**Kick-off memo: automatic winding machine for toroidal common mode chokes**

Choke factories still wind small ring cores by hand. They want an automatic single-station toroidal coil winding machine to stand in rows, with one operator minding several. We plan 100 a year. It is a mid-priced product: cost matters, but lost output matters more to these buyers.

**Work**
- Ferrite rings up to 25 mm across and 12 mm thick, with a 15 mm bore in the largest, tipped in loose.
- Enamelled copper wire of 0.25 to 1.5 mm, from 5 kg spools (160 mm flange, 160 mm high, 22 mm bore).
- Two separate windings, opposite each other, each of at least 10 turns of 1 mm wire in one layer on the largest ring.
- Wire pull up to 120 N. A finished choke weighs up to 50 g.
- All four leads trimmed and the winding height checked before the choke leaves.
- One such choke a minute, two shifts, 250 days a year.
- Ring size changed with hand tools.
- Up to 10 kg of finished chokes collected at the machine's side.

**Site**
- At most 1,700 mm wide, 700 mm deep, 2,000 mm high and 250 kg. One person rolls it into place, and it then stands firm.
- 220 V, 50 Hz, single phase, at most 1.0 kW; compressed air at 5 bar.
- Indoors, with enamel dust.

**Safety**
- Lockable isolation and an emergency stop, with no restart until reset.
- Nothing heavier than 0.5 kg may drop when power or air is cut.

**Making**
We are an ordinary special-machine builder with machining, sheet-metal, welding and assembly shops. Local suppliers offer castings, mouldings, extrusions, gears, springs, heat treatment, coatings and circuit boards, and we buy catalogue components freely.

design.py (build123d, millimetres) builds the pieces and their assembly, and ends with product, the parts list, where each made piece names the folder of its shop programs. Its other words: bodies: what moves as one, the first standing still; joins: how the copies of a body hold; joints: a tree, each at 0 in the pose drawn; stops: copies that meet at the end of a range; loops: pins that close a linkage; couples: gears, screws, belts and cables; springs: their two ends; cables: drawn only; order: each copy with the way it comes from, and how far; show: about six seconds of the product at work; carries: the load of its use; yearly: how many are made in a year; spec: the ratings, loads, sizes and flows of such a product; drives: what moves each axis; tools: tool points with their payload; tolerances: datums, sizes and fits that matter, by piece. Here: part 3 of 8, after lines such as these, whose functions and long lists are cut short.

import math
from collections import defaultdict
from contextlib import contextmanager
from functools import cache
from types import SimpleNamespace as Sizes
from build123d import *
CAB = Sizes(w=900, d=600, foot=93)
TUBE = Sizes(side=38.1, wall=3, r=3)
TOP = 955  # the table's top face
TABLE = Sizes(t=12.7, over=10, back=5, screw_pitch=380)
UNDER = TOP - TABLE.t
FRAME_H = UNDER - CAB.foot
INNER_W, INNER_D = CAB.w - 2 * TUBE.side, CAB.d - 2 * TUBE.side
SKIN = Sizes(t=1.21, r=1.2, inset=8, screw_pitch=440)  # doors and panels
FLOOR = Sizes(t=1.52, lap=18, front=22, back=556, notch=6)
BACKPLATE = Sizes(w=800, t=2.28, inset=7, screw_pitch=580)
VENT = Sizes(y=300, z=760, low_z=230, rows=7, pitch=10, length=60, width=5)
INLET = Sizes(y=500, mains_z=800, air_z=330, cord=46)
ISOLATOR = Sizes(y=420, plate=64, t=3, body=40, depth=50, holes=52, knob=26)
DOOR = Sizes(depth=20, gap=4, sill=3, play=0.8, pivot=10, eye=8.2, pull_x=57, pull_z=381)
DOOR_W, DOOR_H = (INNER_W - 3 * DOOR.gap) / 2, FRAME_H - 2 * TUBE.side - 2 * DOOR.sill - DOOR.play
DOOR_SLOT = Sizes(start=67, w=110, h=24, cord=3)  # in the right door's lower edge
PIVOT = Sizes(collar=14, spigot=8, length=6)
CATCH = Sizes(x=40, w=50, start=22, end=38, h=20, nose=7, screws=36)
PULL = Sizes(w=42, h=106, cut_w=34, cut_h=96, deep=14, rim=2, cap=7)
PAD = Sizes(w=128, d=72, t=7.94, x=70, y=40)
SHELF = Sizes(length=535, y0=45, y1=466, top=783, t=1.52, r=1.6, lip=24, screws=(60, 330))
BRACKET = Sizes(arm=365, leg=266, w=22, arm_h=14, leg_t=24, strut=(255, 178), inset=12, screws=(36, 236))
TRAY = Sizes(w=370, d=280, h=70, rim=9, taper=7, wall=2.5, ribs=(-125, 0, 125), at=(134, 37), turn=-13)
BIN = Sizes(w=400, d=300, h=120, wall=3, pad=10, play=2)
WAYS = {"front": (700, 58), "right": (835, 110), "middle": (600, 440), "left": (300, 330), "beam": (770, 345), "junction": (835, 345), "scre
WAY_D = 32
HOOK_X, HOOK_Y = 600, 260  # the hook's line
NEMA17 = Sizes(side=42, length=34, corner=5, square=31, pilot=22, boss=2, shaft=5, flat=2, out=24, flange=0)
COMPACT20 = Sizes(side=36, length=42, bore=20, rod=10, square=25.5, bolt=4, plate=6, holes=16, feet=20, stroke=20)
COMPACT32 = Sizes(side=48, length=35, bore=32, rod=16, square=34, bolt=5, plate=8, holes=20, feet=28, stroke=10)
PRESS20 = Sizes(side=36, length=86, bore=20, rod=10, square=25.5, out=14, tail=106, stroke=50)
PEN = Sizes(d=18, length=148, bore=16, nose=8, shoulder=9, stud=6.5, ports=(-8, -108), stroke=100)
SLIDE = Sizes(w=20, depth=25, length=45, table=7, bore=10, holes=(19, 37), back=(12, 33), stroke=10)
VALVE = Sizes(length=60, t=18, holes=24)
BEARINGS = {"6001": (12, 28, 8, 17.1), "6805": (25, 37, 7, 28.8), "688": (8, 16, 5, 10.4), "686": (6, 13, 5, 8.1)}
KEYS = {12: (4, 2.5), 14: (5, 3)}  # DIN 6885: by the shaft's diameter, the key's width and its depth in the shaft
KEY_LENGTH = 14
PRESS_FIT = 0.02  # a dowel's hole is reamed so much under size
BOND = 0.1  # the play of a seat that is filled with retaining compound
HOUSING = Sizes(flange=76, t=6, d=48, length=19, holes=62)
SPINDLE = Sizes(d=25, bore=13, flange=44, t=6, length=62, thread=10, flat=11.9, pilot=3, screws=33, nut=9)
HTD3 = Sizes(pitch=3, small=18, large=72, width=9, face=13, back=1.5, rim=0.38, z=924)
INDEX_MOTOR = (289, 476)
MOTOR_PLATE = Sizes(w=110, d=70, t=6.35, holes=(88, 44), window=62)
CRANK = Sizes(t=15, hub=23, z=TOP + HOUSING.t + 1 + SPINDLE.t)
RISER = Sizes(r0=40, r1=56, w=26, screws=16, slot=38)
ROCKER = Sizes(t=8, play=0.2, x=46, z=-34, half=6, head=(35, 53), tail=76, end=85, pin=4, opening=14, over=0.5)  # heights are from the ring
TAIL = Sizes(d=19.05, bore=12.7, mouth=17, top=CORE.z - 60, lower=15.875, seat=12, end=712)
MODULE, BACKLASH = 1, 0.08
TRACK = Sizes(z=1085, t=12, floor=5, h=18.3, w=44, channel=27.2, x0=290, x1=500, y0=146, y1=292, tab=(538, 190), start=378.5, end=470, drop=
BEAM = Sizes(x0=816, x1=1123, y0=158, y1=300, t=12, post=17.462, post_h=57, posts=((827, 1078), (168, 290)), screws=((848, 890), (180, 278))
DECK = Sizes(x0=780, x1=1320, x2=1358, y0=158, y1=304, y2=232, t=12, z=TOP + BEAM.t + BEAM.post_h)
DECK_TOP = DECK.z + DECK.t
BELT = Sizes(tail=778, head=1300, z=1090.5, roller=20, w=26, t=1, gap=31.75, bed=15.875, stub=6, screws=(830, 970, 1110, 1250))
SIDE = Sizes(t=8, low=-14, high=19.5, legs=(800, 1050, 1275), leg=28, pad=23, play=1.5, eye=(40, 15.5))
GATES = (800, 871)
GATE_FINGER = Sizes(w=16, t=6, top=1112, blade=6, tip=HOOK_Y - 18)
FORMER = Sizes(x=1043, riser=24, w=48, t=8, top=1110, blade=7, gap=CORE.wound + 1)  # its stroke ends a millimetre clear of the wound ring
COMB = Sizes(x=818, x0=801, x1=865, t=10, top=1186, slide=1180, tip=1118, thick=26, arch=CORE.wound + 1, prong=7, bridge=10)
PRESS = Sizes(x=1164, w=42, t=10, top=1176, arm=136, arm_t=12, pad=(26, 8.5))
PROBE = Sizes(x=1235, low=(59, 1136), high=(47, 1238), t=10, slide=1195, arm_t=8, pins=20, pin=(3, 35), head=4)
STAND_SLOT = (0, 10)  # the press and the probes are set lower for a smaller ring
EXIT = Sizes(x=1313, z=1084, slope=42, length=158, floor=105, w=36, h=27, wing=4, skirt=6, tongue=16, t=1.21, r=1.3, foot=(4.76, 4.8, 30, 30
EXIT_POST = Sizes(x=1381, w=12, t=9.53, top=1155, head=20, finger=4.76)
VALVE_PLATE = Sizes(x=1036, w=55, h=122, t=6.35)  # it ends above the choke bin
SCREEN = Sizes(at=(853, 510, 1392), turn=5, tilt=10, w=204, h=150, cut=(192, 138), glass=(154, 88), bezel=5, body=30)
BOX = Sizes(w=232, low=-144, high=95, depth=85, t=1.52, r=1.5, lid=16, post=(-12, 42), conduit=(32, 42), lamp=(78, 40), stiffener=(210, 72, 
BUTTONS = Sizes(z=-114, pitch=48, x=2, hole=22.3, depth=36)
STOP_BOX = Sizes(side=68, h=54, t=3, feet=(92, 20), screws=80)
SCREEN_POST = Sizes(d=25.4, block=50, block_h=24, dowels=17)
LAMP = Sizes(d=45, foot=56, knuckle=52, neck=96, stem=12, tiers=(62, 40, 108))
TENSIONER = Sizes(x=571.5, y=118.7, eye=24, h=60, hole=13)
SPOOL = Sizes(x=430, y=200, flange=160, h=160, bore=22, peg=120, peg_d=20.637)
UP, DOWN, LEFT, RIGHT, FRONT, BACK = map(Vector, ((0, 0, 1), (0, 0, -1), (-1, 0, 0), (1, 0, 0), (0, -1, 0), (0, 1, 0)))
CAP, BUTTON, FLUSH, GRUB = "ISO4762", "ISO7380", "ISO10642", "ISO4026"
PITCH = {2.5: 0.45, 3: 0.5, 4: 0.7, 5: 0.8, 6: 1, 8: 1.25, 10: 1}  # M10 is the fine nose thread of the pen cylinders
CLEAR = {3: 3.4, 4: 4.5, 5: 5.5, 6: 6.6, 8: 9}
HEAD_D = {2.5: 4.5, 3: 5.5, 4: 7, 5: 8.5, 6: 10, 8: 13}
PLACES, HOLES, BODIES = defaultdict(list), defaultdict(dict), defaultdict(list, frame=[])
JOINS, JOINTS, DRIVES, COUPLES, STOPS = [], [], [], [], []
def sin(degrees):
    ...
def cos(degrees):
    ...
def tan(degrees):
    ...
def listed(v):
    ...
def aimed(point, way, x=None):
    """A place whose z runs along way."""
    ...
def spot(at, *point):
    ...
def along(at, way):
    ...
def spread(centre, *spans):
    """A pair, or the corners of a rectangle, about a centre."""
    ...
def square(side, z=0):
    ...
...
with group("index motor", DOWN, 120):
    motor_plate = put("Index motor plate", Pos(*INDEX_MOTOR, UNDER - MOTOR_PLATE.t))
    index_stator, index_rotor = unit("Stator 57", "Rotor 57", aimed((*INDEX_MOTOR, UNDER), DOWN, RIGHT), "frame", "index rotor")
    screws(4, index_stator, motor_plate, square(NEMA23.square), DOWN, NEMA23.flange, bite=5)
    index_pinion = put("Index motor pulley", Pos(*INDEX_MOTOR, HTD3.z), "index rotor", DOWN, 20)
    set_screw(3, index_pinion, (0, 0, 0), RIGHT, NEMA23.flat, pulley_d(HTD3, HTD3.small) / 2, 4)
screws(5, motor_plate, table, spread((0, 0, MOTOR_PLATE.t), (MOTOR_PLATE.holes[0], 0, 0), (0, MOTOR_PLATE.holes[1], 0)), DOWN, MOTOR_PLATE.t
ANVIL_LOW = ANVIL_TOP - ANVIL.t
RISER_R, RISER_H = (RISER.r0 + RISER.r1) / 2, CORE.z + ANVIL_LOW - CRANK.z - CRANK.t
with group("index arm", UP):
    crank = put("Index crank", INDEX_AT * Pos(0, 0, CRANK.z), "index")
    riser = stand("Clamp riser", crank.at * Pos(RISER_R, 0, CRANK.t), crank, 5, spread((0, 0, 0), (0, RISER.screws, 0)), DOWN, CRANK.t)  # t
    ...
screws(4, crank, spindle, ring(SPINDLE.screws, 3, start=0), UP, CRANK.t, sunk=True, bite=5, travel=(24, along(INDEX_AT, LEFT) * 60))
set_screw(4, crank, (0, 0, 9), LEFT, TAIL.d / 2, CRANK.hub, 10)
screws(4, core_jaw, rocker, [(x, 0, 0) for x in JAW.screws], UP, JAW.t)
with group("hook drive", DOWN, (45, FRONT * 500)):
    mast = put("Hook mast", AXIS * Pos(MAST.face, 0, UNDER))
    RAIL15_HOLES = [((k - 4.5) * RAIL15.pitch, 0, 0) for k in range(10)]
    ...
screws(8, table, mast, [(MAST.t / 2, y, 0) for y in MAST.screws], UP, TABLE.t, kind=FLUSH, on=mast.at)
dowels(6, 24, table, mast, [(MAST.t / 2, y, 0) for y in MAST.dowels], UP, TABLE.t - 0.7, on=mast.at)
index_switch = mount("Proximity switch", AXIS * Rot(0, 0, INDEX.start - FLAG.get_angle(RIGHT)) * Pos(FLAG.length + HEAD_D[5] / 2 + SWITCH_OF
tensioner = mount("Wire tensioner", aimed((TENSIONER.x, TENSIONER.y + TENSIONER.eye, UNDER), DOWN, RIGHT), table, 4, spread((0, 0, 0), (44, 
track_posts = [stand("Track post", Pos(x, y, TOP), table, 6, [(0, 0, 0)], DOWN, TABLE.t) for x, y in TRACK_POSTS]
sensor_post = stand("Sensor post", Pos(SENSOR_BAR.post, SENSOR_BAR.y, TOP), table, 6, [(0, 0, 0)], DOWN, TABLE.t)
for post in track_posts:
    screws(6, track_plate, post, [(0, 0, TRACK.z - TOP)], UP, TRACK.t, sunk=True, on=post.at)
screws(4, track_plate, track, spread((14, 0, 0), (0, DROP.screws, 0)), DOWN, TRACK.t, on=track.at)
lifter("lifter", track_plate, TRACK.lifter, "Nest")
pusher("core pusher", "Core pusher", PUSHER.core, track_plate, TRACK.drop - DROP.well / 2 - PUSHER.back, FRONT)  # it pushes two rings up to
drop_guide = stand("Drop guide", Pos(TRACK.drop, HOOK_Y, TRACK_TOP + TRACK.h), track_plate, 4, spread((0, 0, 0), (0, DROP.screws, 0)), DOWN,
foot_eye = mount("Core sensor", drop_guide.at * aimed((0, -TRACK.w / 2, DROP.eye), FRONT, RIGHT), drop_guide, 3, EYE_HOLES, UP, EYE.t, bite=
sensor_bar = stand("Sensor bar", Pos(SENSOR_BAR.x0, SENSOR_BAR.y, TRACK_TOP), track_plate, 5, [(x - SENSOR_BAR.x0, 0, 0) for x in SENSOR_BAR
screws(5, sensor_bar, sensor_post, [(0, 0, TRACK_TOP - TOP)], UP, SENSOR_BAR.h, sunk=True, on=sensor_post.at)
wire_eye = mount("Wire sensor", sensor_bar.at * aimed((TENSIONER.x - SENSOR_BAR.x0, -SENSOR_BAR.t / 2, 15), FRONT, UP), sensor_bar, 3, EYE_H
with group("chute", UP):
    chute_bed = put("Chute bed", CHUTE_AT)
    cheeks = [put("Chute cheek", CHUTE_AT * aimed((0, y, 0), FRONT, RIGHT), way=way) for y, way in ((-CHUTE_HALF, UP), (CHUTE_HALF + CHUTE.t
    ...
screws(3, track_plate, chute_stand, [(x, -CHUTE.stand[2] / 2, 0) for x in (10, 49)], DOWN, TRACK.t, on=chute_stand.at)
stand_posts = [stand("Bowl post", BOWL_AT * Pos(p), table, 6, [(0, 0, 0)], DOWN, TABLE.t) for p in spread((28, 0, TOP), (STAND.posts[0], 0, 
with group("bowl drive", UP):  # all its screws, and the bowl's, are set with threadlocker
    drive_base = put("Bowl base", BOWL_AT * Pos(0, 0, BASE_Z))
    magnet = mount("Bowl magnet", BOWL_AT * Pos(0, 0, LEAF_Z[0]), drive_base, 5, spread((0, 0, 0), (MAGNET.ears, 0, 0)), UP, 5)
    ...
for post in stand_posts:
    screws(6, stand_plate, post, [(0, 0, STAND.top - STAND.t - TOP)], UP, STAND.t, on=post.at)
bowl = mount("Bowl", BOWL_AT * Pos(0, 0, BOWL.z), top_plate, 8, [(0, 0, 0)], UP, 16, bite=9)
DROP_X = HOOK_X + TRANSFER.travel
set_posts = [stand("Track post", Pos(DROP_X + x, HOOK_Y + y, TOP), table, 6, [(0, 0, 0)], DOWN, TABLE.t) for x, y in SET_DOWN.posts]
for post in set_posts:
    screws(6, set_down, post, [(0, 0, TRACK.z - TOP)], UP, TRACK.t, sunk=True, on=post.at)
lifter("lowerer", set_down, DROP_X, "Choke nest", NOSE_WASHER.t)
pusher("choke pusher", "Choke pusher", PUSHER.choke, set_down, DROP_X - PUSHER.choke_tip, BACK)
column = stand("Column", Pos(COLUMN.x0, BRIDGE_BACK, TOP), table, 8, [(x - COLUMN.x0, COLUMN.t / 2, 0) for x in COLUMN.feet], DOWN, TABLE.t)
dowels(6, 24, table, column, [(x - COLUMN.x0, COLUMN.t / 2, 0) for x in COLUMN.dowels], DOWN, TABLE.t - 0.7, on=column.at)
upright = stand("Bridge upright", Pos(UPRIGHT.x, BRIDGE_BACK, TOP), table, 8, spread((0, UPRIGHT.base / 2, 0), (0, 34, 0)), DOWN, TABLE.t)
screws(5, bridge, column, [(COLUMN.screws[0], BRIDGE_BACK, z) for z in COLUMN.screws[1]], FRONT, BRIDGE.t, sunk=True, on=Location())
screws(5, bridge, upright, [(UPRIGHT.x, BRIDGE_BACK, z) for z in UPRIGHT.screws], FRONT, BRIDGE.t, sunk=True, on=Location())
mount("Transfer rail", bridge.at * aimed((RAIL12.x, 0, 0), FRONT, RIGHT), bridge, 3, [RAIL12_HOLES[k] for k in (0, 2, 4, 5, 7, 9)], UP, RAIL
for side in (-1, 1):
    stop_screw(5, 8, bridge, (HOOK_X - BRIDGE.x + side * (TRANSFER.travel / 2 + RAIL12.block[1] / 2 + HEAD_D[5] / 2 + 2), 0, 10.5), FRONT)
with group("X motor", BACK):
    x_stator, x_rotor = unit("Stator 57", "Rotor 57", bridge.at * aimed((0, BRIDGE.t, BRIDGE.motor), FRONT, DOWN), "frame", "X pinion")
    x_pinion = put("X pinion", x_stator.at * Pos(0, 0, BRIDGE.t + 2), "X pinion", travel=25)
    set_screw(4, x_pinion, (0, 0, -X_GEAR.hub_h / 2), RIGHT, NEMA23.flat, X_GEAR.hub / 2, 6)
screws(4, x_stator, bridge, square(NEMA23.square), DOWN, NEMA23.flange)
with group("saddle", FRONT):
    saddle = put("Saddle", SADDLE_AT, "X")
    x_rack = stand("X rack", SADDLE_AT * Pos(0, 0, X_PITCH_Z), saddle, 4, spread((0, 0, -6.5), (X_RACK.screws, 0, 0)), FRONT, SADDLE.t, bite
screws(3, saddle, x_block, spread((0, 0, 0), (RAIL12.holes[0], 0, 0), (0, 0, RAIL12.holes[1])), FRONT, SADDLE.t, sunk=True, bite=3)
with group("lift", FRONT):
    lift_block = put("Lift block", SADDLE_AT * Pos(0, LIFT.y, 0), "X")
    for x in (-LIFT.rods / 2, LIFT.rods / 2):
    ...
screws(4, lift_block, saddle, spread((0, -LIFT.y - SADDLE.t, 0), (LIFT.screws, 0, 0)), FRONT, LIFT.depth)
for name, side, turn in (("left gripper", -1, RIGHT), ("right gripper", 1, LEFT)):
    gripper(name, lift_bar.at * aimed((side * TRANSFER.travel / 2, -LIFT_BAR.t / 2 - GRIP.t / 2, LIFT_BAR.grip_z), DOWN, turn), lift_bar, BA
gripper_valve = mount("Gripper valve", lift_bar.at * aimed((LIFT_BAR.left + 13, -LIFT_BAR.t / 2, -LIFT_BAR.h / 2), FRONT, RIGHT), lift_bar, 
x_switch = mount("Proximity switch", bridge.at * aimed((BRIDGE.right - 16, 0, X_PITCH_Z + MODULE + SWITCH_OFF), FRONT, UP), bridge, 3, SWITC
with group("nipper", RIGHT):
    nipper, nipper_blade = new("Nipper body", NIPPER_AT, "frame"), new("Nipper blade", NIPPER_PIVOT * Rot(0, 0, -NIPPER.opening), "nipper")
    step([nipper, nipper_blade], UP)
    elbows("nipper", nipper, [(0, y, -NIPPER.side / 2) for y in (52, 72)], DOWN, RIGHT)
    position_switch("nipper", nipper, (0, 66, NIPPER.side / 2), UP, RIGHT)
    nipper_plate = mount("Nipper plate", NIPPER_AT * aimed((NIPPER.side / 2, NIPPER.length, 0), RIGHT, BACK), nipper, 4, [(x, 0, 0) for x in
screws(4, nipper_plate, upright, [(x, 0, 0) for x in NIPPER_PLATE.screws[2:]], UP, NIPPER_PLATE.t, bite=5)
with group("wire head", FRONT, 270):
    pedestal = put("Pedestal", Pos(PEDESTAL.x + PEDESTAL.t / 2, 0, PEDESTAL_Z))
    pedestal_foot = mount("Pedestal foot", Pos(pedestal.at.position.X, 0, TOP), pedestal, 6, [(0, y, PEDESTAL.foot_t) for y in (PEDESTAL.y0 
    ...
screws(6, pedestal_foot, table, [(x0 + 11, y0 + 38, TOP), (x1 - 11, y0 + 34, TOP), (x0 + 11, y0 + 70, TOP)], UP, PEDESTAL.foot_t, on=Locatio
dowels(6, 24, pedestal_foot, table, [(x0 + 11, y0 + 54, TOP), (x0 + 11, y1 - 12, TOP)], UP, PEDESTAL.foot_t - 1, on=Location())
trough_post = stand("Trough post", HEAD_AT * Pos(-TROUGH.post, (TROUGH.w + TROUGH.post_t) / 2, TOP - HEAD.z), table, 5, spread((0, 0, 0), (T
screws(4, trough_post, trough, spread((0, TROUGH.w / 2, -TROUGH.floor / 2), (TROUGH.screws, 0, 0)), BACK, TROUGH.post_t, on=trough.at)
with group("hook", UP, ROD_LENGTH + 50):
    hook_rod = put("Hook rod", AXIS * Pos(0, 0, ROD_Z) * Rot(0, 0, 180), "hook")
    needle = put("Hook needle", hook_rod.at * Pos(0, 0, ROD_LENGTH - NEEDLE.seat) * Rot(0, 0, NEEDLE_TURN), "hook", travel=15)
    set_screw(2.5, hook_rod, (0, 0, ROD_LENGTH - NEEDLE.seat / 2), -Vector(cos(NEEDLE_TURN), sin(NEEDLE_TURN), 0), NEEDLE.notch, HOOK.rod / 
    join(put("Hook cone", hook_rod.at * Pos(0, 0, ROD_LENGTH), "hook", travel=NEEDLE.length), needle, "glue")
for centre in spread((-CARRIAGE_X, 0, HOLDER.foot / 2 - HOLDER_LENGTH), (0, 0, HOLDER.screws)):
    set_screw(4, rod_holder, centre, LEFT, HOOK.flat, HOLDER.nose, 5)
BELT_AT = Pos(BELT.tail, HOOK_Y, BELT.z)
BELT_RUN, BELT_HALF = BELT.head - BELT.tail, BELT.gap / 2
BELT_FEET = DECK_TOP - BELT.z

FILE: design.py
BED_Z = BELT.roller / 2 - BELT.bed / 2


def on_deck(name, kind, sizes, x, z, finger, t, riser=None):
    """A guided compact cylinder that lies on the deck, and reaches over the belt with a finger."""
    with group(name, UP):
        body, rod = unit(kind, f"{kind} plate", aimed((x, DECK.y0 + sizes.length, z), BACK, RIGHT), "frame", name)
        mount(finger, body.at * Pos(0, 0, 1 + sizes.plate), rod, 3, spread((0, 0, 0), (0, sizes.holes, 0)), UP, t, bite=4)
        elbows(name, body, compact_ports(sizes), FRONT, LEFT if riser else RIGHT)
        position_switch(name, body, (-sizes.side / 2, -8, -sizes.length / 2), LEFT, DOWN)
    screws(4, deck, body, spread((0, sizes.side / 2, -sizes.length / 2), (sizes.feet, 0, 0)), BACK, z - sizes.side / 2 - DECK.z, on=body.at, bite=4, also=[riser] if riser else [])
    air_slide(name, body, rod, sizes.bore, (0, sizes.stroke))


def hanging_slide(name, plate, at, piece, t):
    """An air slide on an upright plate, whose table comes down."""
    body, carrier = unit("Air slide", "Air slide table", at, "frame", name, FRONT)
    screws(3, plate, body, [(0, SLIDE.depth, z) for z in SLIDE.back], BACK, PROBE.t, sunk=True, on=at)
    tool = mount(piece, at * Pos(0, -SLIDE.table, 0), carrier, 3, [(0, 0, z) for z in SLIDE.holes], FRONT, t, bite=4)
    elbows(name, body, slide_ports(SLIDE), RIGHT, FRONT)
    position_switch(name, body, *SLIDE_SWITCH)
    air_slide(name, body, carrier, SLIDE.bore, (0, SLIDE.stroke))
    return tool


beam_base = put("Beam base", Pos(BEAM.x0, BEAM.y0, TOP), way=UP, travel=10)
with group("beam", RIGHT):
    deck = put("Beam deck", Pos(DECK.x0, DECK.y0, DECK.z))
    beam_posts = [stand("Beam post", Pos(x, y, TOP + BEAM.t), deck, 6, [(0, 0, BEAM.post_h)], UP, DECK.t, sunk=True) for x in BEAM.posts[0] for y in BEAM.posts[1]]
    with group("conveyor", UP):
        rear_side = put("Rear belt side", BELT_AT * Pos(0, BELT_HALF, 0))
        bed = stand("Belt bed", BELT_AT * Pos(0, 0, BED_Z), rear_side, 4, [(x - BELT.tail, BELT_HALF, 0) for x in BELT.screws], BACK, SIDE.t, sunk=True)
        belt_stator, belt_rotor = unit("Stator 42", "Rotor 42", BELT_AT * aimed((BELT_RUN, BELT_HALF + SIDE.t, 0), FRONT, UP), "frame", "belt")
        screws(3, rear_side, belt_stator, square(NEMA17.square), UP, SIDE.t, sunk=True, bite=3, on=belt_stator.at)
        tail_ring = bearing("686", BELT_AT * aimed((0, BELT_HALF, 0), BACK, UP), rear_side, "belt idler", DOWN)
        head_roller = put("Head roller", BELT_AT * aimed((BELT_RUN, 0, 0), FRONT, UP), "belt")
        set_screw(3, head_roller, (0, 0, -8), RIGHT, NEMA17.flat, BELT.roller / 2, 6)
        tail_roller = put("Tail roller", BELT_AT * aimed((0, 0, 0), FRONT, UP), "belt idler")
        belt = wound("Conveyor belt", BELT_AT * aimed((0, 0, 0), FRONT, RIGHT))
        with group("front belt side", FRONT):
            front_side = put("Front belt side", BELT_AT * Pos(0, -BELT_HALF, 0))
            for roller in (tail_roller, head_roller):
                join(bearing("686", roller.at * Pos(0, 0, BELT_HALF), front_side, roller.body, DOWN), roller, "press")
        join(tail_ring, tail_roller, "press")
        screws(4, front_side, bed, [(x - BELT.tail, 0, BED_Z) for x in BELT.screws], FRONT, SIDE.t, sunk=True)
    for side, y in ((front_side, -SIDE.t / 2), (rear_side, SIDE.t / 2)):
        screws(4, deck, side, [(x - BELT.tail, y, BELT_FEET) for x in SIDE.legs], DOWN, DECK.t, on=side.at)
    belt_eyes = [put("Fibre sensor", rear_side.at * aimed((x - SIDE.eye[0] - BELT.tail, SIDE.t, SIDE.eye[1]), BACK), travel=15) for x in (FORMER.x, PRESS.x, PROBE.x)]
    for sensor in belt_eyes:
        drill(rear_side, sensor.at, "tap", 4, bite=SIDE.t)
    for k, x in enumerate(GATES):
        on_deck(f"gate {k + 1}", "Compact cylinder", COMPACT20, x, DECK_TOP + COMPACT20.side / 2, "Gate finger", GATE_FINGER.t)
    former_riser = put("Former riser", Pos(FORMER.x, DECK.y0, DECK_TOP))
    on_deck("former", "Former cylinder", COMPACT32, FORMER.x, DECK_TOP + FORMER.riser + COMPACT32.side / 2, "Lead former", FORMER.t, former_riser)
    beam_valve = mount("Solenoid valve", Pos(975, DECK.y0 + 24, DECK_TOP) * Rot(0, 0, 180), deck, 3, [(-VALVE.holes / 2, 0, 0), (-VALVE.holes, 0, 0)], UP, VALVE.t)
    with group("comb station", UP):
        comb_stand = put("Comb stand", Pos(COMB.x0, DECK.y1, DECK.z))
        hanging_slide("comb", comb_stand, aimed((COMB.x, DECK.y1 - SLIDE.depth, COMB.slide), DOWN, LEFT), "Lead comb", COMB.thick)
    screws(5, comb_stand, deck, [(x, 0, DECK.t / 2) for x in (9, 54)], BACK, COMB.t)
    press_stand = mount("Press stand", Pos(PRESS.x, DECK.y0, DECK.z), deck, 5, spread((0, 0, DECK.t / 2), (20, 0, 0)), FRONT, PRESS.t, slot=UP, span=STAND_SLOT)
    with group("press", UP):
        press_arm = put("Press arm", Pos(PRESS.x, HOOK_Y, PRESS.top))
        press, press_rod = unit("Press cylinder", "Press cylinder rod", press_arm.at * aimed((0, 0, PRESS.arm_t), DOWN, RIGHT), "frame", "press")
        screws(4, press_arm, press, square(PRESS20.square), UP, PRESS.arm_t, sunk=True, on=press.at)
        mount("Press pad", press.at * Pos(0, 0, PRESS20.out), press_rod, 4, [(0, 0, 0)], UP, PRESS.pad[1], sunk=True)
        elbows("press", press, [(-PRESS20.side / 2, y, z) for y, z in ((7, -14), (-7, -72))], LEFT, DOWN)
        position_switch("press", press, (0, PRESS20.side / 2, -PRESS20.length / 2), BACK, RIGHT)
    screws(5, press_arm, press_stand, spread((0, -PRESS.t / 2, PRESS.top - DECK.z), (24, 0, 0)), UP, PRESS.arm_t, sunk=True, on=press_stand.at)
    with group("probe station", UP):
        probe_stand = put("Probe stand", Pos(PROBE.x, DECK.y0, DECK.z))
        probe_arm = hanging_slide("probes", probe_stand, aimed((PROBE.x, DECK.y0 + SLIDE.depth, PROBE.slide), DOWN, RIGHT), "Probe arm", PROBE.arm_t)
        PROBE_REACH = HOOK_Y - DECK.y0 - SLIDE.depth - SLIDE.table
        probes = [put("Test probe", probe_arm.at * Pos(0, y - PROBE_REACH, SLIDE.length - 8), "probes", UP, 25) for y in (-PROBE.pins / 2, PROBE.pins / 2)]  # one over each winding
        for pin in probes:
            join(pin, probe_arm, "press")
        tester = mount("Winding tester", probe_stand.at * aimed((-3, -PROBE.t, 146), FRONT, RIGHT), probe_stand, 3, spread((10, 0, 0), (0, 58, 0)), UP, 14, sunk=True)
        probe_block = mount("Probe terminals", probe_stand.at * aimed((PROBE.high[0] / 2, -PROBE.t / 2, 158), RIGHT, BACK), probe_stand, 3, spread((0, 0, 0), (0, 60, 0)), UP, 6)
    screws(5, probe_stand, deck, spread((0, 0, DECK.t / 2), (30, 0, 0)), FRONT, PROBE.t, slot=UP, span=STAND_SLOT)
    divider = mount("Flow divider", aimed((1109, DECK.y0, DECK.z + DECK.t / 2), FRONT, RIGHT), deck, 4, spread((0, 0, 0), (26, 0, 0)), UP, 24)
    EXIT_AT = Pos(EXIT.x, HOOK_Y, EXIT.z) * Rot(0, EXIT.slope, 0)
    EXIT_APEX = EXIT.x + (EXIT.z - DECK_TOP) / tan(EXIT.slope)
    with group("discharge chute", RIGHT):
        exit_chute = put("Discharge chute", EXIT_AT)
        exit_foot = put("Chute foot", Pos(EXIT_APEX - (EXIT.foot[0] + EXIT.foot[1]) / tan(EXIT.slope / 2), HOOK_Y, DECK_TOP), way=DOWN)
        join(exit_chute, exit_foot, "weld")  # TIG
        join(put("Chute stop", EXIT_AT * aimed((EXIT.length, 0, 0), RIGHT, UP)), exit_chute, "weld")
    screws(4, deck, exit_foot, spread((-18, 0, 0), (0, 13, 0)), DOWN, DECK.t, on=exit_foot.at, bite=4)
    exit_post = mount("Sensor arm", aimed((DECK.x2, DECK.y1, DECK.z + DECK.t / 2), BACK, LEFT), deck, 4, [(x, 0, 0) for x in (8, 24)], UP, EXIT_POST.t)
    exit_finger = mount("Sensor finger", Pos(EXIT_POST.x + (EXIT_POST.head - EXIT_POST.w) / 2, DECK.y1, EXIT_POST.top), exit_post, 3, spread((0, EXIT_POST.t / 2, 0), (11, 0, 0)), UP, EXIT_POST.finger)
    exit_eye = put("Fibre sensor", exit_finger.at * Pos(0, HOOK_Y - DECK.y1, EXIT_POST.finger), travel=15)  # it looks down into the chute
    drill(exit_finger, exit_eye.at, "tap", 4, bite=8)
    junction = mount("Junction box", aimed((1267, 197, DECK.z), DOWN, RIGHT), deck, 4, spread((0, 0, 0), (0, 62, 0)), UP, 3)
    valve_plate = mount("Valve plate", aimed((VALVE_PLATE.x, DECK.y1, DECK.z + DECK.t / 2), BACK, LEFT), deck, 5, spread((0, 0, 0), (34, 0, 0)), UP, VALVE_PLATE.t)
    rear_valve = mount("Solenoid valve", valve_plate.at * Pos(0, -80, VALVE_PLATE.t) * Rot(0, 0, 90), valve_plate, 3, [(-VALVE.holes / 2, 0, 0), (-VALVE.holes, 0, 0)], UP, VALVE.t)
for post in beam_posts:
    if post.at.position.X < CAB.w:
        screws(6, table, post, [(0, 0, 0)], DOWN, BEAM.t + TABLE.t, also=[beam_base], on=post.at)
    else:
        screws(6, beam_base, post, [(0, 0, 0)], DOWN, BEAM.t, sunk=True, on=post.at)
screws(6, beam_base, table, [(BEAM.screws[0][1], y, TOP) for y in BEAM.screws[1]], UP, BEAM.t, on=Location(), bite=8)
joint("belt", "hinge", "frame", head_roller.at, axis=DOWN)
joint("belt idler", "hinge", "frame", tail_roller.at, axis=DOWN)
couple("belt idler", "belt", tail_roller, head_roller, belt=belt.name)
drive("belt", belt_stator, belt_rotor, 0.28, 0.35, 900)
air_slide("press", press, press_rod, PRESS20.bore, (0, PRESS20.stroke))

# ---------------------------------------------------------------- Screen box

SCREEN_AT = Pos(SCREEN.at) * Rot(0, 0, SCREEN.turn) * Rot(-SCREEN.tilt, 0, 0)
POST_TOP = spot(SCREEN_AT, *BOX.post, BOX.low) - Vector(0, 0, SCREEN_POST.block_h)
screen_post = stand("Screen post", Pos(POST_TOP.X, POST_TOP.Y, TOP), table, 8, [(0, 0, 0)], DOWN, TABLE.t)
POST_DOWELS = spread((0, 0, 0), (SCREEN_POST.dowels, 0, 0))  # two at each end keep the box from turning under a blow on the stop button
dowels(4, 20, table, screen_post, POST_DOWELS, DOWN, TABLE.t - 0.7, on=screen_post.at)
screen_block = new("Screen block", Pos(POST_TOP) * Rot(0, 0, SCREEN.turn), "frame")
dowels(4, 12, screen_block, screen_post, POST_DOWELS, UP, 6)
step([screen_block], UP)
screws(8, screen_block, screen_post, [(0, 0, 0)], UP, SCREEN_POST.block_h - 2, sunk=True)
screen_box = put("Screen box", SCREEN_AT)
stiffener = put("Box stiffener", SCREEN_AT * Pos(0, BOX.post[1], BOX.low + BOX.t), way=BACK, travel=90)
screws(5, stiffener, screen_block, spread((*BOX.post, BOX.low), (32, 0, 0)), UP, BOX.t + BOX.stiffener[2], kind=BUTTON, also=[screen_box], on=SCREEN_AT)
FACE_AT = SCREEN_AT * aimed((0, 0, 0), FRONT, RIGHT)
screen, glass = new("Touch screen", FACE_AT, "frame"), new("Screen glass", FACE_AT, "frame")
step([screen, glass], along(FACE_AT, UP), 50)
mount("Screen clamp", FACE_AT * aimed((0, 0, -SCREEN.body), DOWN, RIGHT), screen, 4, spread((0, 0, 0), (120, 0, 0)), UP, BOX.t)
BUTTON_PLACES = [FACE_AT * Pos(BUTTONS.x + (k - 2) * BUTTONS.pitch, BUTTONS.z, 0) for k in range(5)]
buttons = []
for piece, at in zip(("Start button", "Pause button", "Reset button", "Selector", "Stop button"), BUTTON_PLACES):
    put("Legend plate", at, travel=5)
    buttons.append(put(piece, at, travel=BUTTONS.depth + 5))
    put("Button nut", at * Pos(0, 0, -BOX.t), way=DOWN, travel=BUTTONS.depth)
LAMP_AT = SCREEN_AT * Pos(*BOX.lamp, BOX.high)
LAMP_UP = LAMP_AT * Pos(0, 0, LAMP.knuckle) * Rot(SCREEN.tilt, 0, 0)
lamp = [new("Lamp foot", LAMP_AT, "frame"), *(new(piece, LAMP_UP, "frame") for piece in ("Lamp body", "Lamp clear lens", "Lamp yellow lens", "Lamp top lens"))]
step(lamp, along(LAMP_AT, UP))
bolts(4, lamp[0], screen_box, spread((0, 0, 0), (42, 0, 0)), UP, 5, BOX.t)
conduit_gland = put("Conduit gland", SCREEN_AT * aimed((*BOX.conduit, BOX.low), DOWN, RIGHT), travel=12)
join(conduit_gland, screen_box, "snap")
with group("screen lid", along(SCREEN_AT, BACK), 40):
    lid = put("Screen lid", SCREEN_AT * aimed((0, BOX.depth, (BOX.low + BOX.high) / 2), FRONT, RIGHT))
    thin_walled(lid, t=BOX.t)
for way in (LEFT, RIGHT):
    screws(3, screen_box, lid, spread(way * (BOX.w / 2 - BOX.t) + (0, BOX.depth - 10, (BOX.low + BOX.high) / 2), (0, 0, 160)), way, BOX.t, kind=BUTTON)

# A second stop button stands at the table's front, over its own cable bush.
with group("front stop", UP):
    stop_box = put("Stop box", Pos(*WAYS["stop"], TOP))
    STOP_FACE = stop_box.at * Pos(0, 0, STOP_BOX.h)
    put("Legend plate", STOP_FACE, travel=5)
    front_stop = put("Stop button", STOP_FACE, travel=BUTTONS.depth + 5)
    put("Button nut", STOP_FACE * Pos(0, 0, -STOP_BOX.t), way=DOWN, travel=BUTTONS.depth)
screws(4, stop_box, table, spread((0, 0, 0), (STOP_BOX.screws, 0, 0)), UP, STOP_BOX.t)

# ---------------------------------------------------------------- Doors, panels, shelf and tray

catches = {side: mount("Door catch", aimed((CAB.w / 2 - side * CATCH.x, 0, UNDER - TUBE.side), DOWN, RIGHT), front_rails[1], 4,
                       spread((0, -(CATCH.start + CATCH.end) / 2 + 1, 0), (CATCH.screws, 0, 0)), UP, CATCH.h) for side in (1, -1)}
PULL_X = DOOR_W - DOOR.pivot - DOOR.pull_x
LEG_CORNER = Vector(DOOR.pivot + DOOR.gap + TUBE.r, DOOR.pivot - TUBE.r)
DOOR_SWING = 180 - math.degrees(math.asin((DOOR.pivot + TUBE.r) / LEG_CORNER.length) + math.atan2(LEG_CORNER.Y, LEG_CORNER.X))
for piece, side in (("Left door", 1), ("Right door", -1)):
    name = piece.lower()
    at = Pos(CAB.w / 2 - side * (INNER_W / 2 - DOOR.gap - DOOR.pivot), DOOR.pivot, CAB.foot + TUBE.side + DOOR.sill)
    with group(name, FRONT):
        door = put(piece, at, name)
        if side < 0:
            join(put("Slot hood", at * Pos(DOOR.pivot - DOOR_W + DOOR_SLOT.start + DOOR_SLOT.w / 2, DOOR.depth - DOOR.pivot, 0) * Rot(0, 0, 180), name, FRONT), door, "weld")
        pull_at = at * aimed((side * PULL_X, -DOOR.pivot, DOOR.pull_z), FRONT, RIGHT * side)
        pull = [new("Door pull", pull_at, name)] + [new("Pull cap", pull_at * Rot(0, 0, turn), name) for turn in (0, 180)]
        step(pull, FRONT, 20)
        join(pull[0], door, "snap")
        earth_studs.append(earth_stud(door, at * aimed((side * 50, SKIN.t - DOOR.pivot, 690), BACK)))
        pivots = [put("Door pivot", at * aimed((0, 0, z), way, RIGHT), way=DOWN, travel=8) for z, way in ((-DOOR.sill, UP), (DOOR_H + DOOR.play + DOOR.sill, DOWN))]
    for pivot, tube in zip(pivots, front_rails):
        screws(5, pivot, tube, [(0, 0, 0)], UP, PIVOT.length, travel=(18, BACK * 55))
    joint(name, "hinge", "frame", at, (0, round(DOOR_SWING, 1)), DOWN * side, holds_by="hand")  # it swings freely, and its magnetic catch holds it shut
    STOPS += [{"joint": name, "at": 0, "between": [door.name, catches[side].name]},
              {"joint": name, "at": round(DOOR_SWING, 1), "between": [door.name, legs[(HALF if side > 0 else CAB.w - HALF, HALF)].name]}]
PANEL_Z = CAB.foot + FRAME_H / 2
PANEL_STUDS = {"Left panel": -120, "Right panel": 100, "Rear panel": 340}
panels, panel_studs = {}, []
for piece, centre, way, tubes in (("Left panel", (0, CAB.d / 2), LEFT, (low_sides[0], high_sides[0])), ("Right panel", (CAB.w, CAB.d / 2), RIGHT, (low_sides[1], high_sides[1])),
                                  ("Rear panel", (CAB.w / 2, CAB.d), BACK, rear_rails)):
    at = aimed((*centre, PANEL_Z), way, UP.cross(way))
    with group(piece.lower(), way):
        panels[piece] = put(piece, at)
        panel_studs.append(earth_stud(panels[piece], at * aimed((PANEL_STUDS[piece], 150, 0), DOWN)))
        if piece == "Left panel":
            fan = stand("Cabinet fan", at * aimed((CAB.d / 2 - VENT.y, VENT.z - PANEL_Z, 0), DOWN, RIGHT), panels[piece], 4, square(71.5), DOWN, SKIN.t, kind=BUTTON)
            mains_gland, air_inlet = (put(part, at * Pos(CAB.d / 2 - INLET.y, z - PANEL_Z, SKIN.t), travel=15) for part, z in (("Mains gland", INLET.mains_z), ("Air inlet", INLET.air_z)))
            for fitting in (mains_gland, air_inlet):
                put("Gland nut", fitting.at * Pos(0, 0, -SKIN.t - 4), way=DOWN, travel=12)
            isolator = put("Main switch", at * Pos(CAB.d / 2 - ISOLATOR.y, INLET.mains_z - PANEL_Z, SKIN.t), travel=ISOLATOR.depth + 5)
            bolts(4, isolator, panels[piece], square(ISOLATOR.holes), UP, ISOLATOR.t, SKIN.t)
    for tube, z in zip(tubes, (LOW_RAIL, HIGH_RAIL)):
        screws(5, panels[piece], tube, spread((0, z - PANEL_Z, 0), (SKIN.screw_pitch, 0, 0)), UP, SKIN.t, kind=BUTTON)
SHELF_X = CAB.w + SKIN.t
brackets = []
for y in (SHELF.y0 + BRACKET.inset, SHELF.y1 - BRACKET.inset - 14):
    brackets.append(put("Shelf bracket", Pos(SHELF_X, y, SHELF_UNDER), way=RIGHT))
    for tube, drop in zip(shelf_rails, BRACKET.screws):
        screws(6, brackets[-1], tube, [(-SKIN.t, 0, -drop)], RIGHT, SKIN.t + 3, also=[panels["Right panel"]], travel=(38, BACK * 40))
shelf = put("Shelf", Pos(SHELF_X + 1, SHELF.y0, SHELF_UNDER))
for bracket in brackets:
    screws(4, shelf, bracket, [(x, 0, 0) for x in SHELF.screws], UP, SHELF.t, kind=BUTTON, on=bracket.at)
join(put("Tray", Pos(*TRAY.at, TOP) * Rot(0, 0, TRAY.turn), way=FRONT, travel=200), table, "rests")
with group("choke bin", UP, (5, FRONT * 450)):  # it is lifted over the shelf's screws
    choke_bin = put("Choke bin", Pos(SHELF_X + SHELF.length - BIN.w / 2 - 3, HOOK_Y, SHELF.top))
    join(put("Bin pad", choke_bin.at * Pos(0, 0, BIN.wall), travel=BIN.h), choke_bin, "rests")
join(choke_bin, shelf, "rests")

# ================================================================ Features

ALU, ALU_SHEET, STEEL, SHEET, STAINLESS = "aluminium 6061-T6", "aluminium 5052-H32", "mild steel S235", "steel DC01", "stainless steel 304"
C45, TOOL, ACETAL = "steel C45", "tool steel O1", "acetal (POM)"
PAINT, BLACK, DARK, BLUED = "#e2e2e4 paint", "#1b1c20 paint", "#26272b plastic", "blackened steel"
ANODISED, GREY_ANODISED, BLACK_ANODISED = "aluminium", "grey anodised aluminium", "black anodised aluminium"
CUT = Mode.SUBTRACT
CORNER, ON_BASE = (Align.MIN,) * 3, (Align.CENTER, Align.CENTER, Align.MIN)
LEAD = 0.4  # lead-in chamfer
TIGHT = 0.015  # a bearing's seat in aluminium, N7
PIECES = {}


def made(name, material, finish, threads=None):
    PIECES[name] = {"folder": name.lower().replace(" ", "_").replace("-", "_"), "material": material, "finish": finish, **({"threads": threads} if threads else {})}
    return cache


def thread(male, d, pitch, start, end):
    return {"male": male, "d": d, "pitch": pitch, "from": listed(start), "to": listed(end)}

def bought(name, sold_as, finish, grams, material="aluminium", threads=(), **more):
    tapped = [thread(False, h.d, PITCH[h.d], h.point, h.point - h.way * h.bite) for h in HOLES[name].values() if h.kind == "tap"]
    tapped += [thread(False, h.d, PITCH[h.d], h.point + h.way * h.rim, h.point + h.way * h.tip) for h in HOLES[name].values() if h.kind == "cross"]
    PIECES[name] = {"bought": sold_as, "finish": finish, "material": material, "grams": grams, **more}
    if tapped or threads:
        PIECES[name]["threads"] = [*tapped, *threads]
    return cache


def box(x0, x1, y0, y1, z0, z1, mode=Mode.ADD):
    """A block between six faces."""
    with Locations((min(x0, x1), min(y0, y1), min(z0, z1))):
        Box(abs(x1 - x0), abs(y1 - y0), abs(z1 - z0), align=CORNER, mode=mode)


def slab(w, d, z0, z1, mode=Mode.ADD):
    box(-w / 2, w / 2, -d / 2, d / 2, z0, z1, mode)


def rod(d, start, way, length, mode=Mode.ADD):
    """A round boss, or with CUT a bore."""
    with Locations(aimed(start, way)):
        Cylinder(d / 2, length, align=ON_BASE, mode=mode)


def disc(d, z0, z1, mode=Mode.ADD):
    rod(d, (0, 0, z0), UP, z1 - z0, mode)


def seat(d, mouth, way, depth, lead=LEAD):
    """A bore with its lead-in."""
    rod(d, mouth, way, depth, CUT)
    with Locations(aimed(mouth, way)):
        Cone(d / 2 + lead, d / 2, lead, align=ON_BASE, mode=CUT)


def outline(*corners, mode=Mode.ADD):
    """A polygon in the open sketch. A third number rounds that corner, or chamfers it if negative."""
    runs = []
    for k, (x, y, *size) in enumerate(corners):
        here, size = Vector(x, y), size[0] if size else 0
        back, on = ((Vector(*corners[i % len(corners)][:2]) - here).normalized() for i in (k - 1, k + 1))
        half = math.radians(back.get_angle(on)) / 2
        reach = size / math.tan(half) if size > 0 else -size
        crown = here + (back + on).normalized() * (size / math.sin(half) - size) if size > 0 else None
        runs.append((here + back * reach, crown, here + on * reach))
    edges = []
    for (a, crown, b), (following, _, _) in zip(runs, runs[1:] + runs[:1]):
        if (a - b).length > 1e-6:
            edges.append(Edge.make_line(a, b) if crown is None else Edge.make_three_point_arc(a, crown, b))
        if (following - b).length > 1e-6:
            edges.append(Edge.make_line(b, following))
    add(Face(Wire(edges)), mode=mode)


def lozenge(r1, r2, centres, mode=Mode.ADD):
    """Two circles and their tangents in the open sketch, the first on the origin and the second on +x."""
    lean = math.degrees(math.asin((r1 - r2) / centres))
    (x1, y1), (x2, y2) = ((x + r * sin(lean), r * cos(lean)) for x, r in ((0, r1), (centres, r2)))
    add(Face(Wire([Edge.make_three_point_arc((x1, y1), (-r1, 0), (x1, -y1)), Edge.make_line((x1, -y1), (x2, -y2)),
                   Edge.make_three_point_arc((x2, -y2), (centres + r2, 0), (x2, y2)), Edge.make_line((x2, y2), (x1, y1))])), mode=mode)


def tap_depths(hole):
    """How deep a blind hole is tapped and drilled."""
    tapped = math.ceil(hole.bite + 1.5 * PITCH[hole.d])
    return tapped, tapped + 2 * PITCH[hole.d]


def screw_holes(builder, piece):
    """The clearance holes, counterbores, threads and dowel holes for all that is fixed to this piece."""
    cutters = []

    def bore(d, hole, start, end):
        cutters.append(Solid.make_cylinder(d / 2, end - start, Plane(hole.point + hole.way * start, z_dir=hole.way)))

    def wall_at(hole):
        depths = [(hole.point - p).dot(hole.way) for p, _ in builder.part.find_intersection_points(Axis(hole.point, hole.way))]
        return min((depth for depth in depths if depth > 0.3), default=0)

    for hole in HOLES[piece].values():
        if hole.kind == "clear":
            bore(CLEAR[hole.d], hole, -0.5, hole.seat + 0.5)
            if hole.seat < hole.grip:
                bore(HEAD_D[hole.d] + 1, hole, hole.seat, hole.grip + 4)
            if hole.flush:
                cutters.append(Solid.make_cone(1.12 * hole.d, hole.d / 2, 0.62 * hole.d, Plane(hole.point + hole.way * hole.grip, z_dir=-hole.way)))
        elif hole.kind == "slot":
            with BuildSketch(Plane(hole.point - hole.way * 0.5, x_dir=hole.slot, z_dir=hole.way), mode=Mode.PRIVATE) as sketch:
                with Locations((sum(hole.span) / 2, 0)):
                    SlotCenterToCenter(hole.span[1] - hole.span[0], CLEAR[hole.d])
            cutters.append(Solid.extrude(sketch.sketch.face(), hole.way * (hole.grip + 1)))
        elif hole.kind == "nut":
            bore(hole.bore, hole, -hole.wall - 0.5, 0.5)
        elif hole.kind == "cross":
            bore(hole.d, hole, 0, hole.rim + 1)
        elif hole.kind == "pin":
            wall = wall_at(hole)
            bore(hole.d, hole, -wall - 1 if wall < hole.deep + 5 else -hole.deep - 1, 0.5)
        else:
            wall, (tapped, drilled) = wall_at(hole), tap_depths(hole)
            if wall < drilled + 0.3 * hole.d + 1:
                bore(hole.d, hole, -wall - 1, 0.5)
            else:
                bore(hole.d, hole, -tapped, 0.5)
                bore(hole.d - PITCH[hole.d], hole, -drilled, 0)
    if cutters:
        add(cutters, mode=CUT)


def flange(start, end, out, up, t, r, height, angle=90):
    """A bend and its leg on the edge from start to end, which lies in the sheet's outer face; height is over all, or the leg's straight where the angle isn't square."""
    start, end = Vector(start), Vector(end)
    plane = Plane(start, x_dir=out, z_dir=out.cross(up))
    leg = height - r - t if angle == 90 else height
    inner, outer = ([(radius * sin(a), r + t - radius * cos(a)) for a in (0, angle / 2, angle)] for radius in (r, r + t))
    tips = [(x + leg * cos(angle), y + leg * sin(angle)) for x, y in (outer[2], inner[2])]
    with BuildSketch(plane) as section:
        with BuildLine():
            ThreePointArc(*outer)
            Polyline(outer[2], *tips, inner[2])
            ThreePointArc(*inner)
            Line(inner[0], outer[0])
        make_face()
    extrude(section.sketch, amount=(end - start).length, dir=(end - start).normalized())


def pan(x0, x1, z0, z1, depth, t, r):
    """A sheet in the plane y = 0, with four flanges toward +y."""
    k = t + r
    box(x0 + k, x1 - k, 0, t, z0 + k, z1 - k)
    for x, out in ((x0 + k, LEFT), (x1 - k, RIGHT)):
        flange((x, 0, z0 + k), (x, 0, z1 - k), out, BACK, t, r, depth)
    for z, out in ((z0 + k, DOWN), (z1 - k, UP)):
        flange((x0 + k, 0, z), (x1 - k, 0, z), out, BACK, t, r, depth)


def teeth(count):
    """An involute spur gear's outline, with a tooth on +x."""
    pitch = MODULE * count / 2
    base, tip, root = pitch * cos(20), pitch + MODULE, pitch - 1.25 * MODULE

    def half_width(r):
        angle = math.acos(min(base / r, 1))
        return math.degrees((math.pi * MODULE / 2 - BACKLASH) / (2 * pitch) + tan(20) - math.radians(20) - math.tan(angle) + angle)

    def at(r, angle):
        return Vector(r * cos(angle), r * sin(angle))

    start = max(base, root + 0.35 * MODULE)
    radii = [start + (tip - start) * k / 4 for k in range(5)]
    foot = half_width(start) + math.degrees(0.2 * MODULE / root)
    edges = []
    for k in range(count):
        middle = 360 * k / count
        for side in (-1, 1):
            edges.append(Edge.make_spline([at(r, middle + side * half_width(r)) for r in radii]))
            edges.append(Edge.make_line(at(root, middle + side * foot), at(start, middle + side * half_width(start))))
        edges.append(Edge.make_three_point_arc(*(at(tip, middle + side * half_width(tip)) for side in (-1, 0, 1))))
        edges.append(Edge.make_three_point_arc(at(root, middle + foot), at(root, middle + 180 / count), at(root, middle + 360 / count - foot)))
    return Face(Wire(edges))


def rack_gap(at, pitch_line=0):
    """One gap of a rack whose teeth point to +y, in the open sketch."""
    half = math.pi * MODULE / 4 + BACKLASH / 2
    low, high = half - 1.25 * MODULE * tan(20), half + 1.2 * MODULE * tan(20)
    outline((at - low, pitch_line - 1.25 * MODULE), (at + low, pitch_line - 1.25 * MODULE), (at + high, pitch_line + 1.2 * MODULE), (at - high, pitch_line + 1.2 * MODULE))


def flat(d, at, z0, z1):
    """A flat for a set screw, on +x of a shaft."""
    box(at, d, -d, d, z0, z1, CUT)


def keyway(d, z):
    """The seat of a parallel key, on -x of a shaft."""
    width, depth = KEYS[d]
    with BuildSketch(Plane((depth - d / 2, 0, z), x_dir=UP, z_dir=LEFT)) as sketch:
        SlotOverall(KEY_LENGTH + 0.2, width - PRESS_FIT)
    extrude(sketch.sketch, amount=depth, mode=CUT)


def bar(piece, x0, x1, y0, y1, z0, z1):
    """A plain block with its screw holes."""
    with BuildPart() as p:
        box(x0, x1, y0, y1, z0, z1)
        screw_holes(p, piece)
    return p.part


def post(piece, d, length):
    """A round post, faced to length, with chamfered ends."""
    with BuildPart() as p:
        with BuildSketch(Plane.XZ):
            outline((0, 0), (d / 2, 0, -LEAD), (d / 2, length, -LEAD), (0, length))
        revolve(axis=Axis.Z)
        screw_holes(p, piece)
    return p.part


def cut_plate(piece, t, *corners):
    """A flat piece that lies on z = 0."""
    with BuildPart() as p:
        with BuildSketch():
            outline(*corners)
        extrude(amount=t)
        screw_holes(p, piece)
    return p.part


def upright_plate(piece, y0, y1, *corners):
    """A plate whose outline stands in x and z."""
    with BuildPart() as p:
        with BuildSketch(Plane.XZ.offset(-y1)):
            outline(*corners)
        extrude(amount=y1 - y0)
        screw_holes(p, piece)
    return p.part


def side_plate(piece, t, *corners):
    """A plate whose outline stands in y and z, about x = 0."""
    with BuildPart() as p:
        with BuildSketch(Plane.YZ):
            outline(*corners)
        extrude(amount=t / 2, both=True)
        screw_holes(p, piece)
    return p.part


def corners(x0, x1, y0, y1, r=0):
    return (x0, y0, r), (x1, y0, r), (x1, y1, r), (x0, y1, r)


# ================================================================ Made pieces: cabinet


def square_tube(piece, plane, length):
    with BuildPart() as p:
        with BuildSketch(plane):
            RectangleRounded(TUBE.side, TUBE.side, TUBE.r)
            Rectangle(TUBE.side - 2 * TUBE.wall, TUBE.side - 2 * TUBE.wall, mode=CUT)
        extrude(amount=length)
        screw_holes(p, piece)
    return p.part


@made("Leg", STEEL, PAINT)
def make_leg():
    return square_tube("Leg", Plane.XY, FRAME_H)


@made("Front rail", STEEL, PAINT)
def make_front_rail():
    return square_tube("Front rail", Plane.YZ.offset(-INNER_W / 2), INNER_W)


@made("Rear rail", STEEL, PAINT)
def make_rear_rail():
    return square_tube("Rear rail", Plane.YZ.offset(-INNER_W / 2), INNER_W)


@made("Low side rail", STEEL, PAINT)
def make_low_side_rail():
    return square_tube("Low side rail", Plane.YZ.offset(-INNER_D / 2), INNER_D)


@made("High side rail", STEEL, PAINT)
def make_high_side_rail():
    return square_tube("High side rail", Plane.YZ.offset(-INNER_D / 2), INNER_D)


@made("Shelf rail", STEEL, PAINT)
def make_shelf_rail():  # carries the shelf's brackets
    return square_tube("Shelf rail", Plane.YZ.offset(-INNER_D / 2), INNER_D)


@made("Caster pad", STEEL, PAINT)
def make_caster_pad():
    return cut_plate("Caster pad", PAD.t, *corners(-PAD.w / 2, PAD.w / 2, -PAD.d / 2, PAD.d / 2, 4))


@made("Floor", SHEET, PAINT)
def make_floor():
    wide, narrow, notch = INNER_W / 2 + FLOOR.lap, INNER_W / 2 - FLOOR.notch, TUBE.side + FLOOR.notch
    return cut_plate("Floor", FLOOR.t, (-narrow, FLOOR.front), (narrow, FLOOR.front), (narrow, notch, 3), (wide, notch), (wide, FLOOR.back), (-wide, FLOOR.back), (-wide, notch), (-narrow, notch, 3))


@made("Backplate", "galvanised steel DX51D", "zinc steel")
def make_backplate():
    high = FRAME_H / 2 - BACKPLATE.inset
    return cut_plate("Backplate", BACKPLATE.t, *corners(-BACKPLATE.w / 2, BACKPLATE.w / 2, -high, high, 5))


def panel(piece, width, vented=False):
    with BuildPart() as p:
        with BuildSketch():
            RectangleRounded(width - 2 * SKIN.inset, FRAME_H - 2 * SKIN.inset, 4)
            if vented:  # fan outlet above, inlet below, and holes for the cord, the air and the main switch
                with Locations(*((CAB.d / 2 - VENT.y, z - PANEL_Z) for z in (VENT.z, VENT.low_z))):
                    with GridLocations(0, VENT.pitch, 1, VENT.rows):
                        SlotOverall(VENT.length, VENT.width, mode=CUT)
                with Locations(*((CAB.d / 2 - INLET.y, z - PANEL_Z) for z in (INLET.mains_z, INLET.air_z))):
                    Circle(8.2, mode=CUT)
                with Locations((CAB.d / 2 - ISOLATOR.y, INLET.mains_z - PANEL_Z)):
                    RectangleRounded(ISOLATOR.body + 1, ISOLATOR.body + 1, 2, mode=CUT)
        extrude(amount=SKIN.t)
        screw_holes(p, piece)
    return p.part


@made("Left panel", SHEET, PAINT)
def make_left_panel():
    return panel("Left panel", CAB.d, vented=True)


@made("Right panel", SHEET, PAINT)
def make_right_panel():
    return panel("Right panel", CAB.d)


@made("Rear panel", SHEET, PAINT)
def make_rear_panel():
    return panel("Rear panel", CAB.w)


def door_leaf(side):
    """A folded pan about its pivots; side is 1 if it reaches to the right."""
    hinge, edge = -side * DOOR.pivot, side * (DOOR_W - DOOR.pivot)
    with BuildPart() as p:
        with Locations((0, -DOOR.pivot, 0)):
            add(door_pan(*sorted((hinge, edge))))
        with Locations((side * PULL_X, -DOOR.pivot, DOOR.pull_z)):
            Box(PULL.cut_w, 3 * SKIN.t, PULL.cut_h, mode=CUT)
        rod(DOOR.eye, (0, 0, 0), UP, DOOR_H, CUT)
        if side < 0:
            box(edge + DOOR_SLOT.start, edge + DOOR_SLOT.start + DOOR_SLOT.w, -DOOR.depth, DOOR.depth, 0, DOOR_SLOT.h, CUT)
    return p.part


def door_pan(x0, x1):
    with BuildPart() as p:
        pan(x0, x1, 0, DOOR_H, DOOR.depth, SKIN.t, SKIN.r)
    return p.part


@made("Left door", SHEET, "#d5d6d6 paint")
def make_left_door():
    return door_leaf(1)


@made("Right door", SHEET, "#d5d6d6 paint")
def make_right_door():
    return door_leaf(-1)


@made("Slot hood", SHEET, "#d5d6d6 paint")
def make_slot_hood():
    """Behind the door's slot it keeps a hand from the belts, and lets a cord pass under it"""
    half, top, depth = DOOR_SLOT.w / 2 - SKIN.r + 1, DOOR_SLOT.h - SKIN.r + 1, DOOR.depth - SKIN.t
    with BuildPart() as p:
        box(-half, half, 0, SKIN.t, DOOR_SLOT.cord, top)
        for out in (LEFT, RIGHT):
            flange(out * half + UP * DOOR_SLOT.cord, out * half + UP * top, out, BACK, SKIN.t, SKIN.r, depth)
        flange((-half, 0, top), (half, 0, top), UP, BACK, SKIN.t, SKIN.r, depth)
    return p.part


@made("Door pivot", "brass C360", "brass")
def make_door_pivot():
    with BuildPart() as p:
        with BuildSketch(Plane.XZ):
            outline((0, 0), (PIVOT.collar / 2, 0), (PIVOT.collar / 2, DOOR.sill), (PIVOT.spigot / 2, DOOR.sill), (PIVOT.spigot / 2, PIVOT.length, -0.2), (0, PIVOT.length))
        revolve(axis=Axis.Z)
        screw_holes(p, "Door pivot")
    return p.part


@made("Table", STEEL, "#a9a39c paint")
def make_table():
    with BuildPart() as p:
        with BuildSketch():
            outline(*corners(-TABLE.over, CAB.w + TABLE.over, -TABLE.over, CAB.d + TABLE.back, 4))
            with Locations(*WAYS.values()):
                Circle(WAY_D / 2, mode=CUT)
            with Locations((TRACK.lifter, HOOK_Y), (DROP_X, HOOK_Y)):  # the pen cylinders' tails
                Circle(PEN.d / 2 + 5, mode=CUT)
            with Locations((TENSIONER.x, TENSIONER.y)):  # the wire's eyelet
                Circle(TENSIONER.hole / 2, mode=CUT)
            with Locations((HOOK_X, HOOK_Y)):
                Circle(HOUSING.d / 2 + 0.3, mode=CUT)
            with Locations(INDEX_MOTOR):
                RectangleRounded(MOTOR_PLATE.window, MOTOR_PLATE.window, 4, mode=CUT)
        extrude(amount=TABLE.t)
        screw_holes(p, "Table")
    return p.part


@made("Shelf", STAINLESS, "stainless steel")
def make_shelf():
    depth, k = SHELF.y1 - SHELF.y0, SHELF.t + SHELF.r
    with BuildPart() as p:
        box(0, SHELF.length - k, 0, depth, 0, SHELF.t)
        flange((SHELF.length - k, 0, 0), (SHELF.length - k, depth, 0), RIGHT, UP, SHELF.t, SHELF.r, SHELF.lip)
        screw_holes(p, "Shelf")
    return p.part


@made("Spool peg", ALU, ANODISED)
def make_spool_peg():
    return post("Spool peg", SPOOL.peg_d, SPOOL.peg)


# ================================================================ Made pieces: index spindle and clamp


def bearing_sleeve(size, d, flange_d, low, flange_t):
    """The section of a flanged housing with a bearing at each end, in the open sketch."""
    bore, outside, width, inner = BEARINGS[size]
    seat_r, land = (outside - TIGHT) / 2, outside / 2 - 1.75
    outline((seat_r, low, -LEAD), (d / 2, low, -LEAD), (d / 2, 0), (flange_d / 2, 0), (flange_d / 2, flange_t, -LEAD), (seat_r, flange_t, -LEAD),
            (seat_r, flange_t - width), (land, flange_t - width), (land, low + width), (seat_r, low + width))


@made("Index housing", ALU, BLACK_ANODISED)
def make_index_housing():
    with BuildPart() as p:
        with BuildSketch(Plane.XZ):
            bearing_sleeve("6805", HOUSING.d, HOUSING.flange, -HOUSING.length, HOUSING.t)
        revolve(axis=Axis.Z)
        screw_holes(p, "Index housing")
    return p.part


SPINDLE_FLAT = (HTD3.z - SPINDLE_Z - 5, HTD3.z - SPINDLE_Z + 5)


@made("Index spindle", C45, BLUED, [thread(True, SPINDLE.d, 1.5, (0, 0, -SPINDLE.length), (0, 0, SPINDLE.thread - SPINDLE.length))])
def make_index_spindle():
    shoulder, top, bore, socket = BEARINGS["6805"][3] / 2 - 0.2, 1 + SPINDLE.t, SPINDLE.bore / 2, (TAIL.lower + BOND) / 2
    with BuildPart() as p:
        with BuildSketch(Plane.XZ):
            outline((bore, TAIL.seat - SPINDLE.length), (socket, TAIL.seat - SPINDLE.length), (socket, -SPINDLE.length, -LEAD),
                    (SPINDLE.d / 2, -SPINDLE.length, -1), (SPINDLE.d / 2, 0), (shoulder, 0), (shoulder, 1), (SPINDLE.flange / 2, 1),
                    (SPINDLE.flange / 2, top, -LEAD), (TAIL.d / 2, top), (TAIL.d / 2, top + SPINDLE.pilot, -LEAD), (bore, top + SPINDLE.pilot, -LEAD))
        revolve(axis=Axis.Z)
        flat(SPINDLE.d, SPINDLE.flat, *SPINDLE_FLAT)
        screw_holes(p, "Index spindle")
    return p.part


@made("Index spacer", C45, BLUED)
def make_index_spacer():
    """It is as long as the housing's land."""
    return sleeve(BEARINGS["6805"][3] - 0.4, SPINDLE.d + 0.1, 0, SPINDLE_Z - LOWER_RING_Z - 2 * RING_W)


@made("Index crank", ALU, BLACK_ANODISED)
def make_index_crank():
    with BuildPart() as p:
        with BuildSketch():
            outline((-CRANK.hub, -CRANK.hub, CRANK.hub), (10, -CRANK.hub, CRANK.hub), (RISER.r1 + 1, -RISER.w / 2, 2), (RISER.r1 + 1, RISER.w / 2, 2), (10, CRANK.hub, CRANK.hub), (-CRANK.hub, CRANK.hub, CRANK.hub))
        extrude(amount=CRANK.t)
        seat(TAIL.d + 0.05, (0, 0, CRANK.t), DOWN, CRANK.t)
        screw_holes(p, "Index crank")
    return p.part


ROCKER_SLOT = (ROCKER.t + ROCKER.play) / 2


@made("Clamp riser", ALU, ANODISED)
def make_clamp_riser():
    """Its head is a fork for the rocker."""
    with BuildPart() as p:
        slab(RISER.r1 - RISER.r0, RISER.w, 0, RISER_H)
        with BuildSketch(Plane.YZ):
            with Locations((0, RISER_H)):
                SlotOverall(2 * RISER.slot, 2 * ROCKER_SLOT, rotation=90)
        extrude(amount=RISER.r1, both=True, mode=CUT)
        rod(ROCKER.pin - PRESS_FIT, (ROCKER.x - RISER_R, -RISER.w / 2, RISER_H - ANVIL_LOW + ROCKER.z), BACK, RISER.w, CUT)
        screw_holes(p, "Clamp riser")
    return p.part


TAIL_LENGTH = TAIL.top - CRANK.z - SPINDLE.pilot


@made("Tail tube", "brass C360", "brass")
def make_tail_tube():
    """The wire's tail hangs in it beside the hook, and is drawn out over its polished mouth."""
    with BuildPart() as p:
        with BuildSketch(Plane.XZ):
            outline((TAIL.bore / 2, 0), (TAIL.d / 2, 0), (TAIL.d / 2, TAIL_LENGTH), (TAIL.bore / 2, TAIL_LENGTH, (TAIL.bore - TAIL.mouth) / 2))
        revolve(axis=Axis.Z)
    return p.part


LOWER_TAIL_LENGTH = SPINDLE_Z - SPINDLE.length + TAIL.seat - TAIL.end
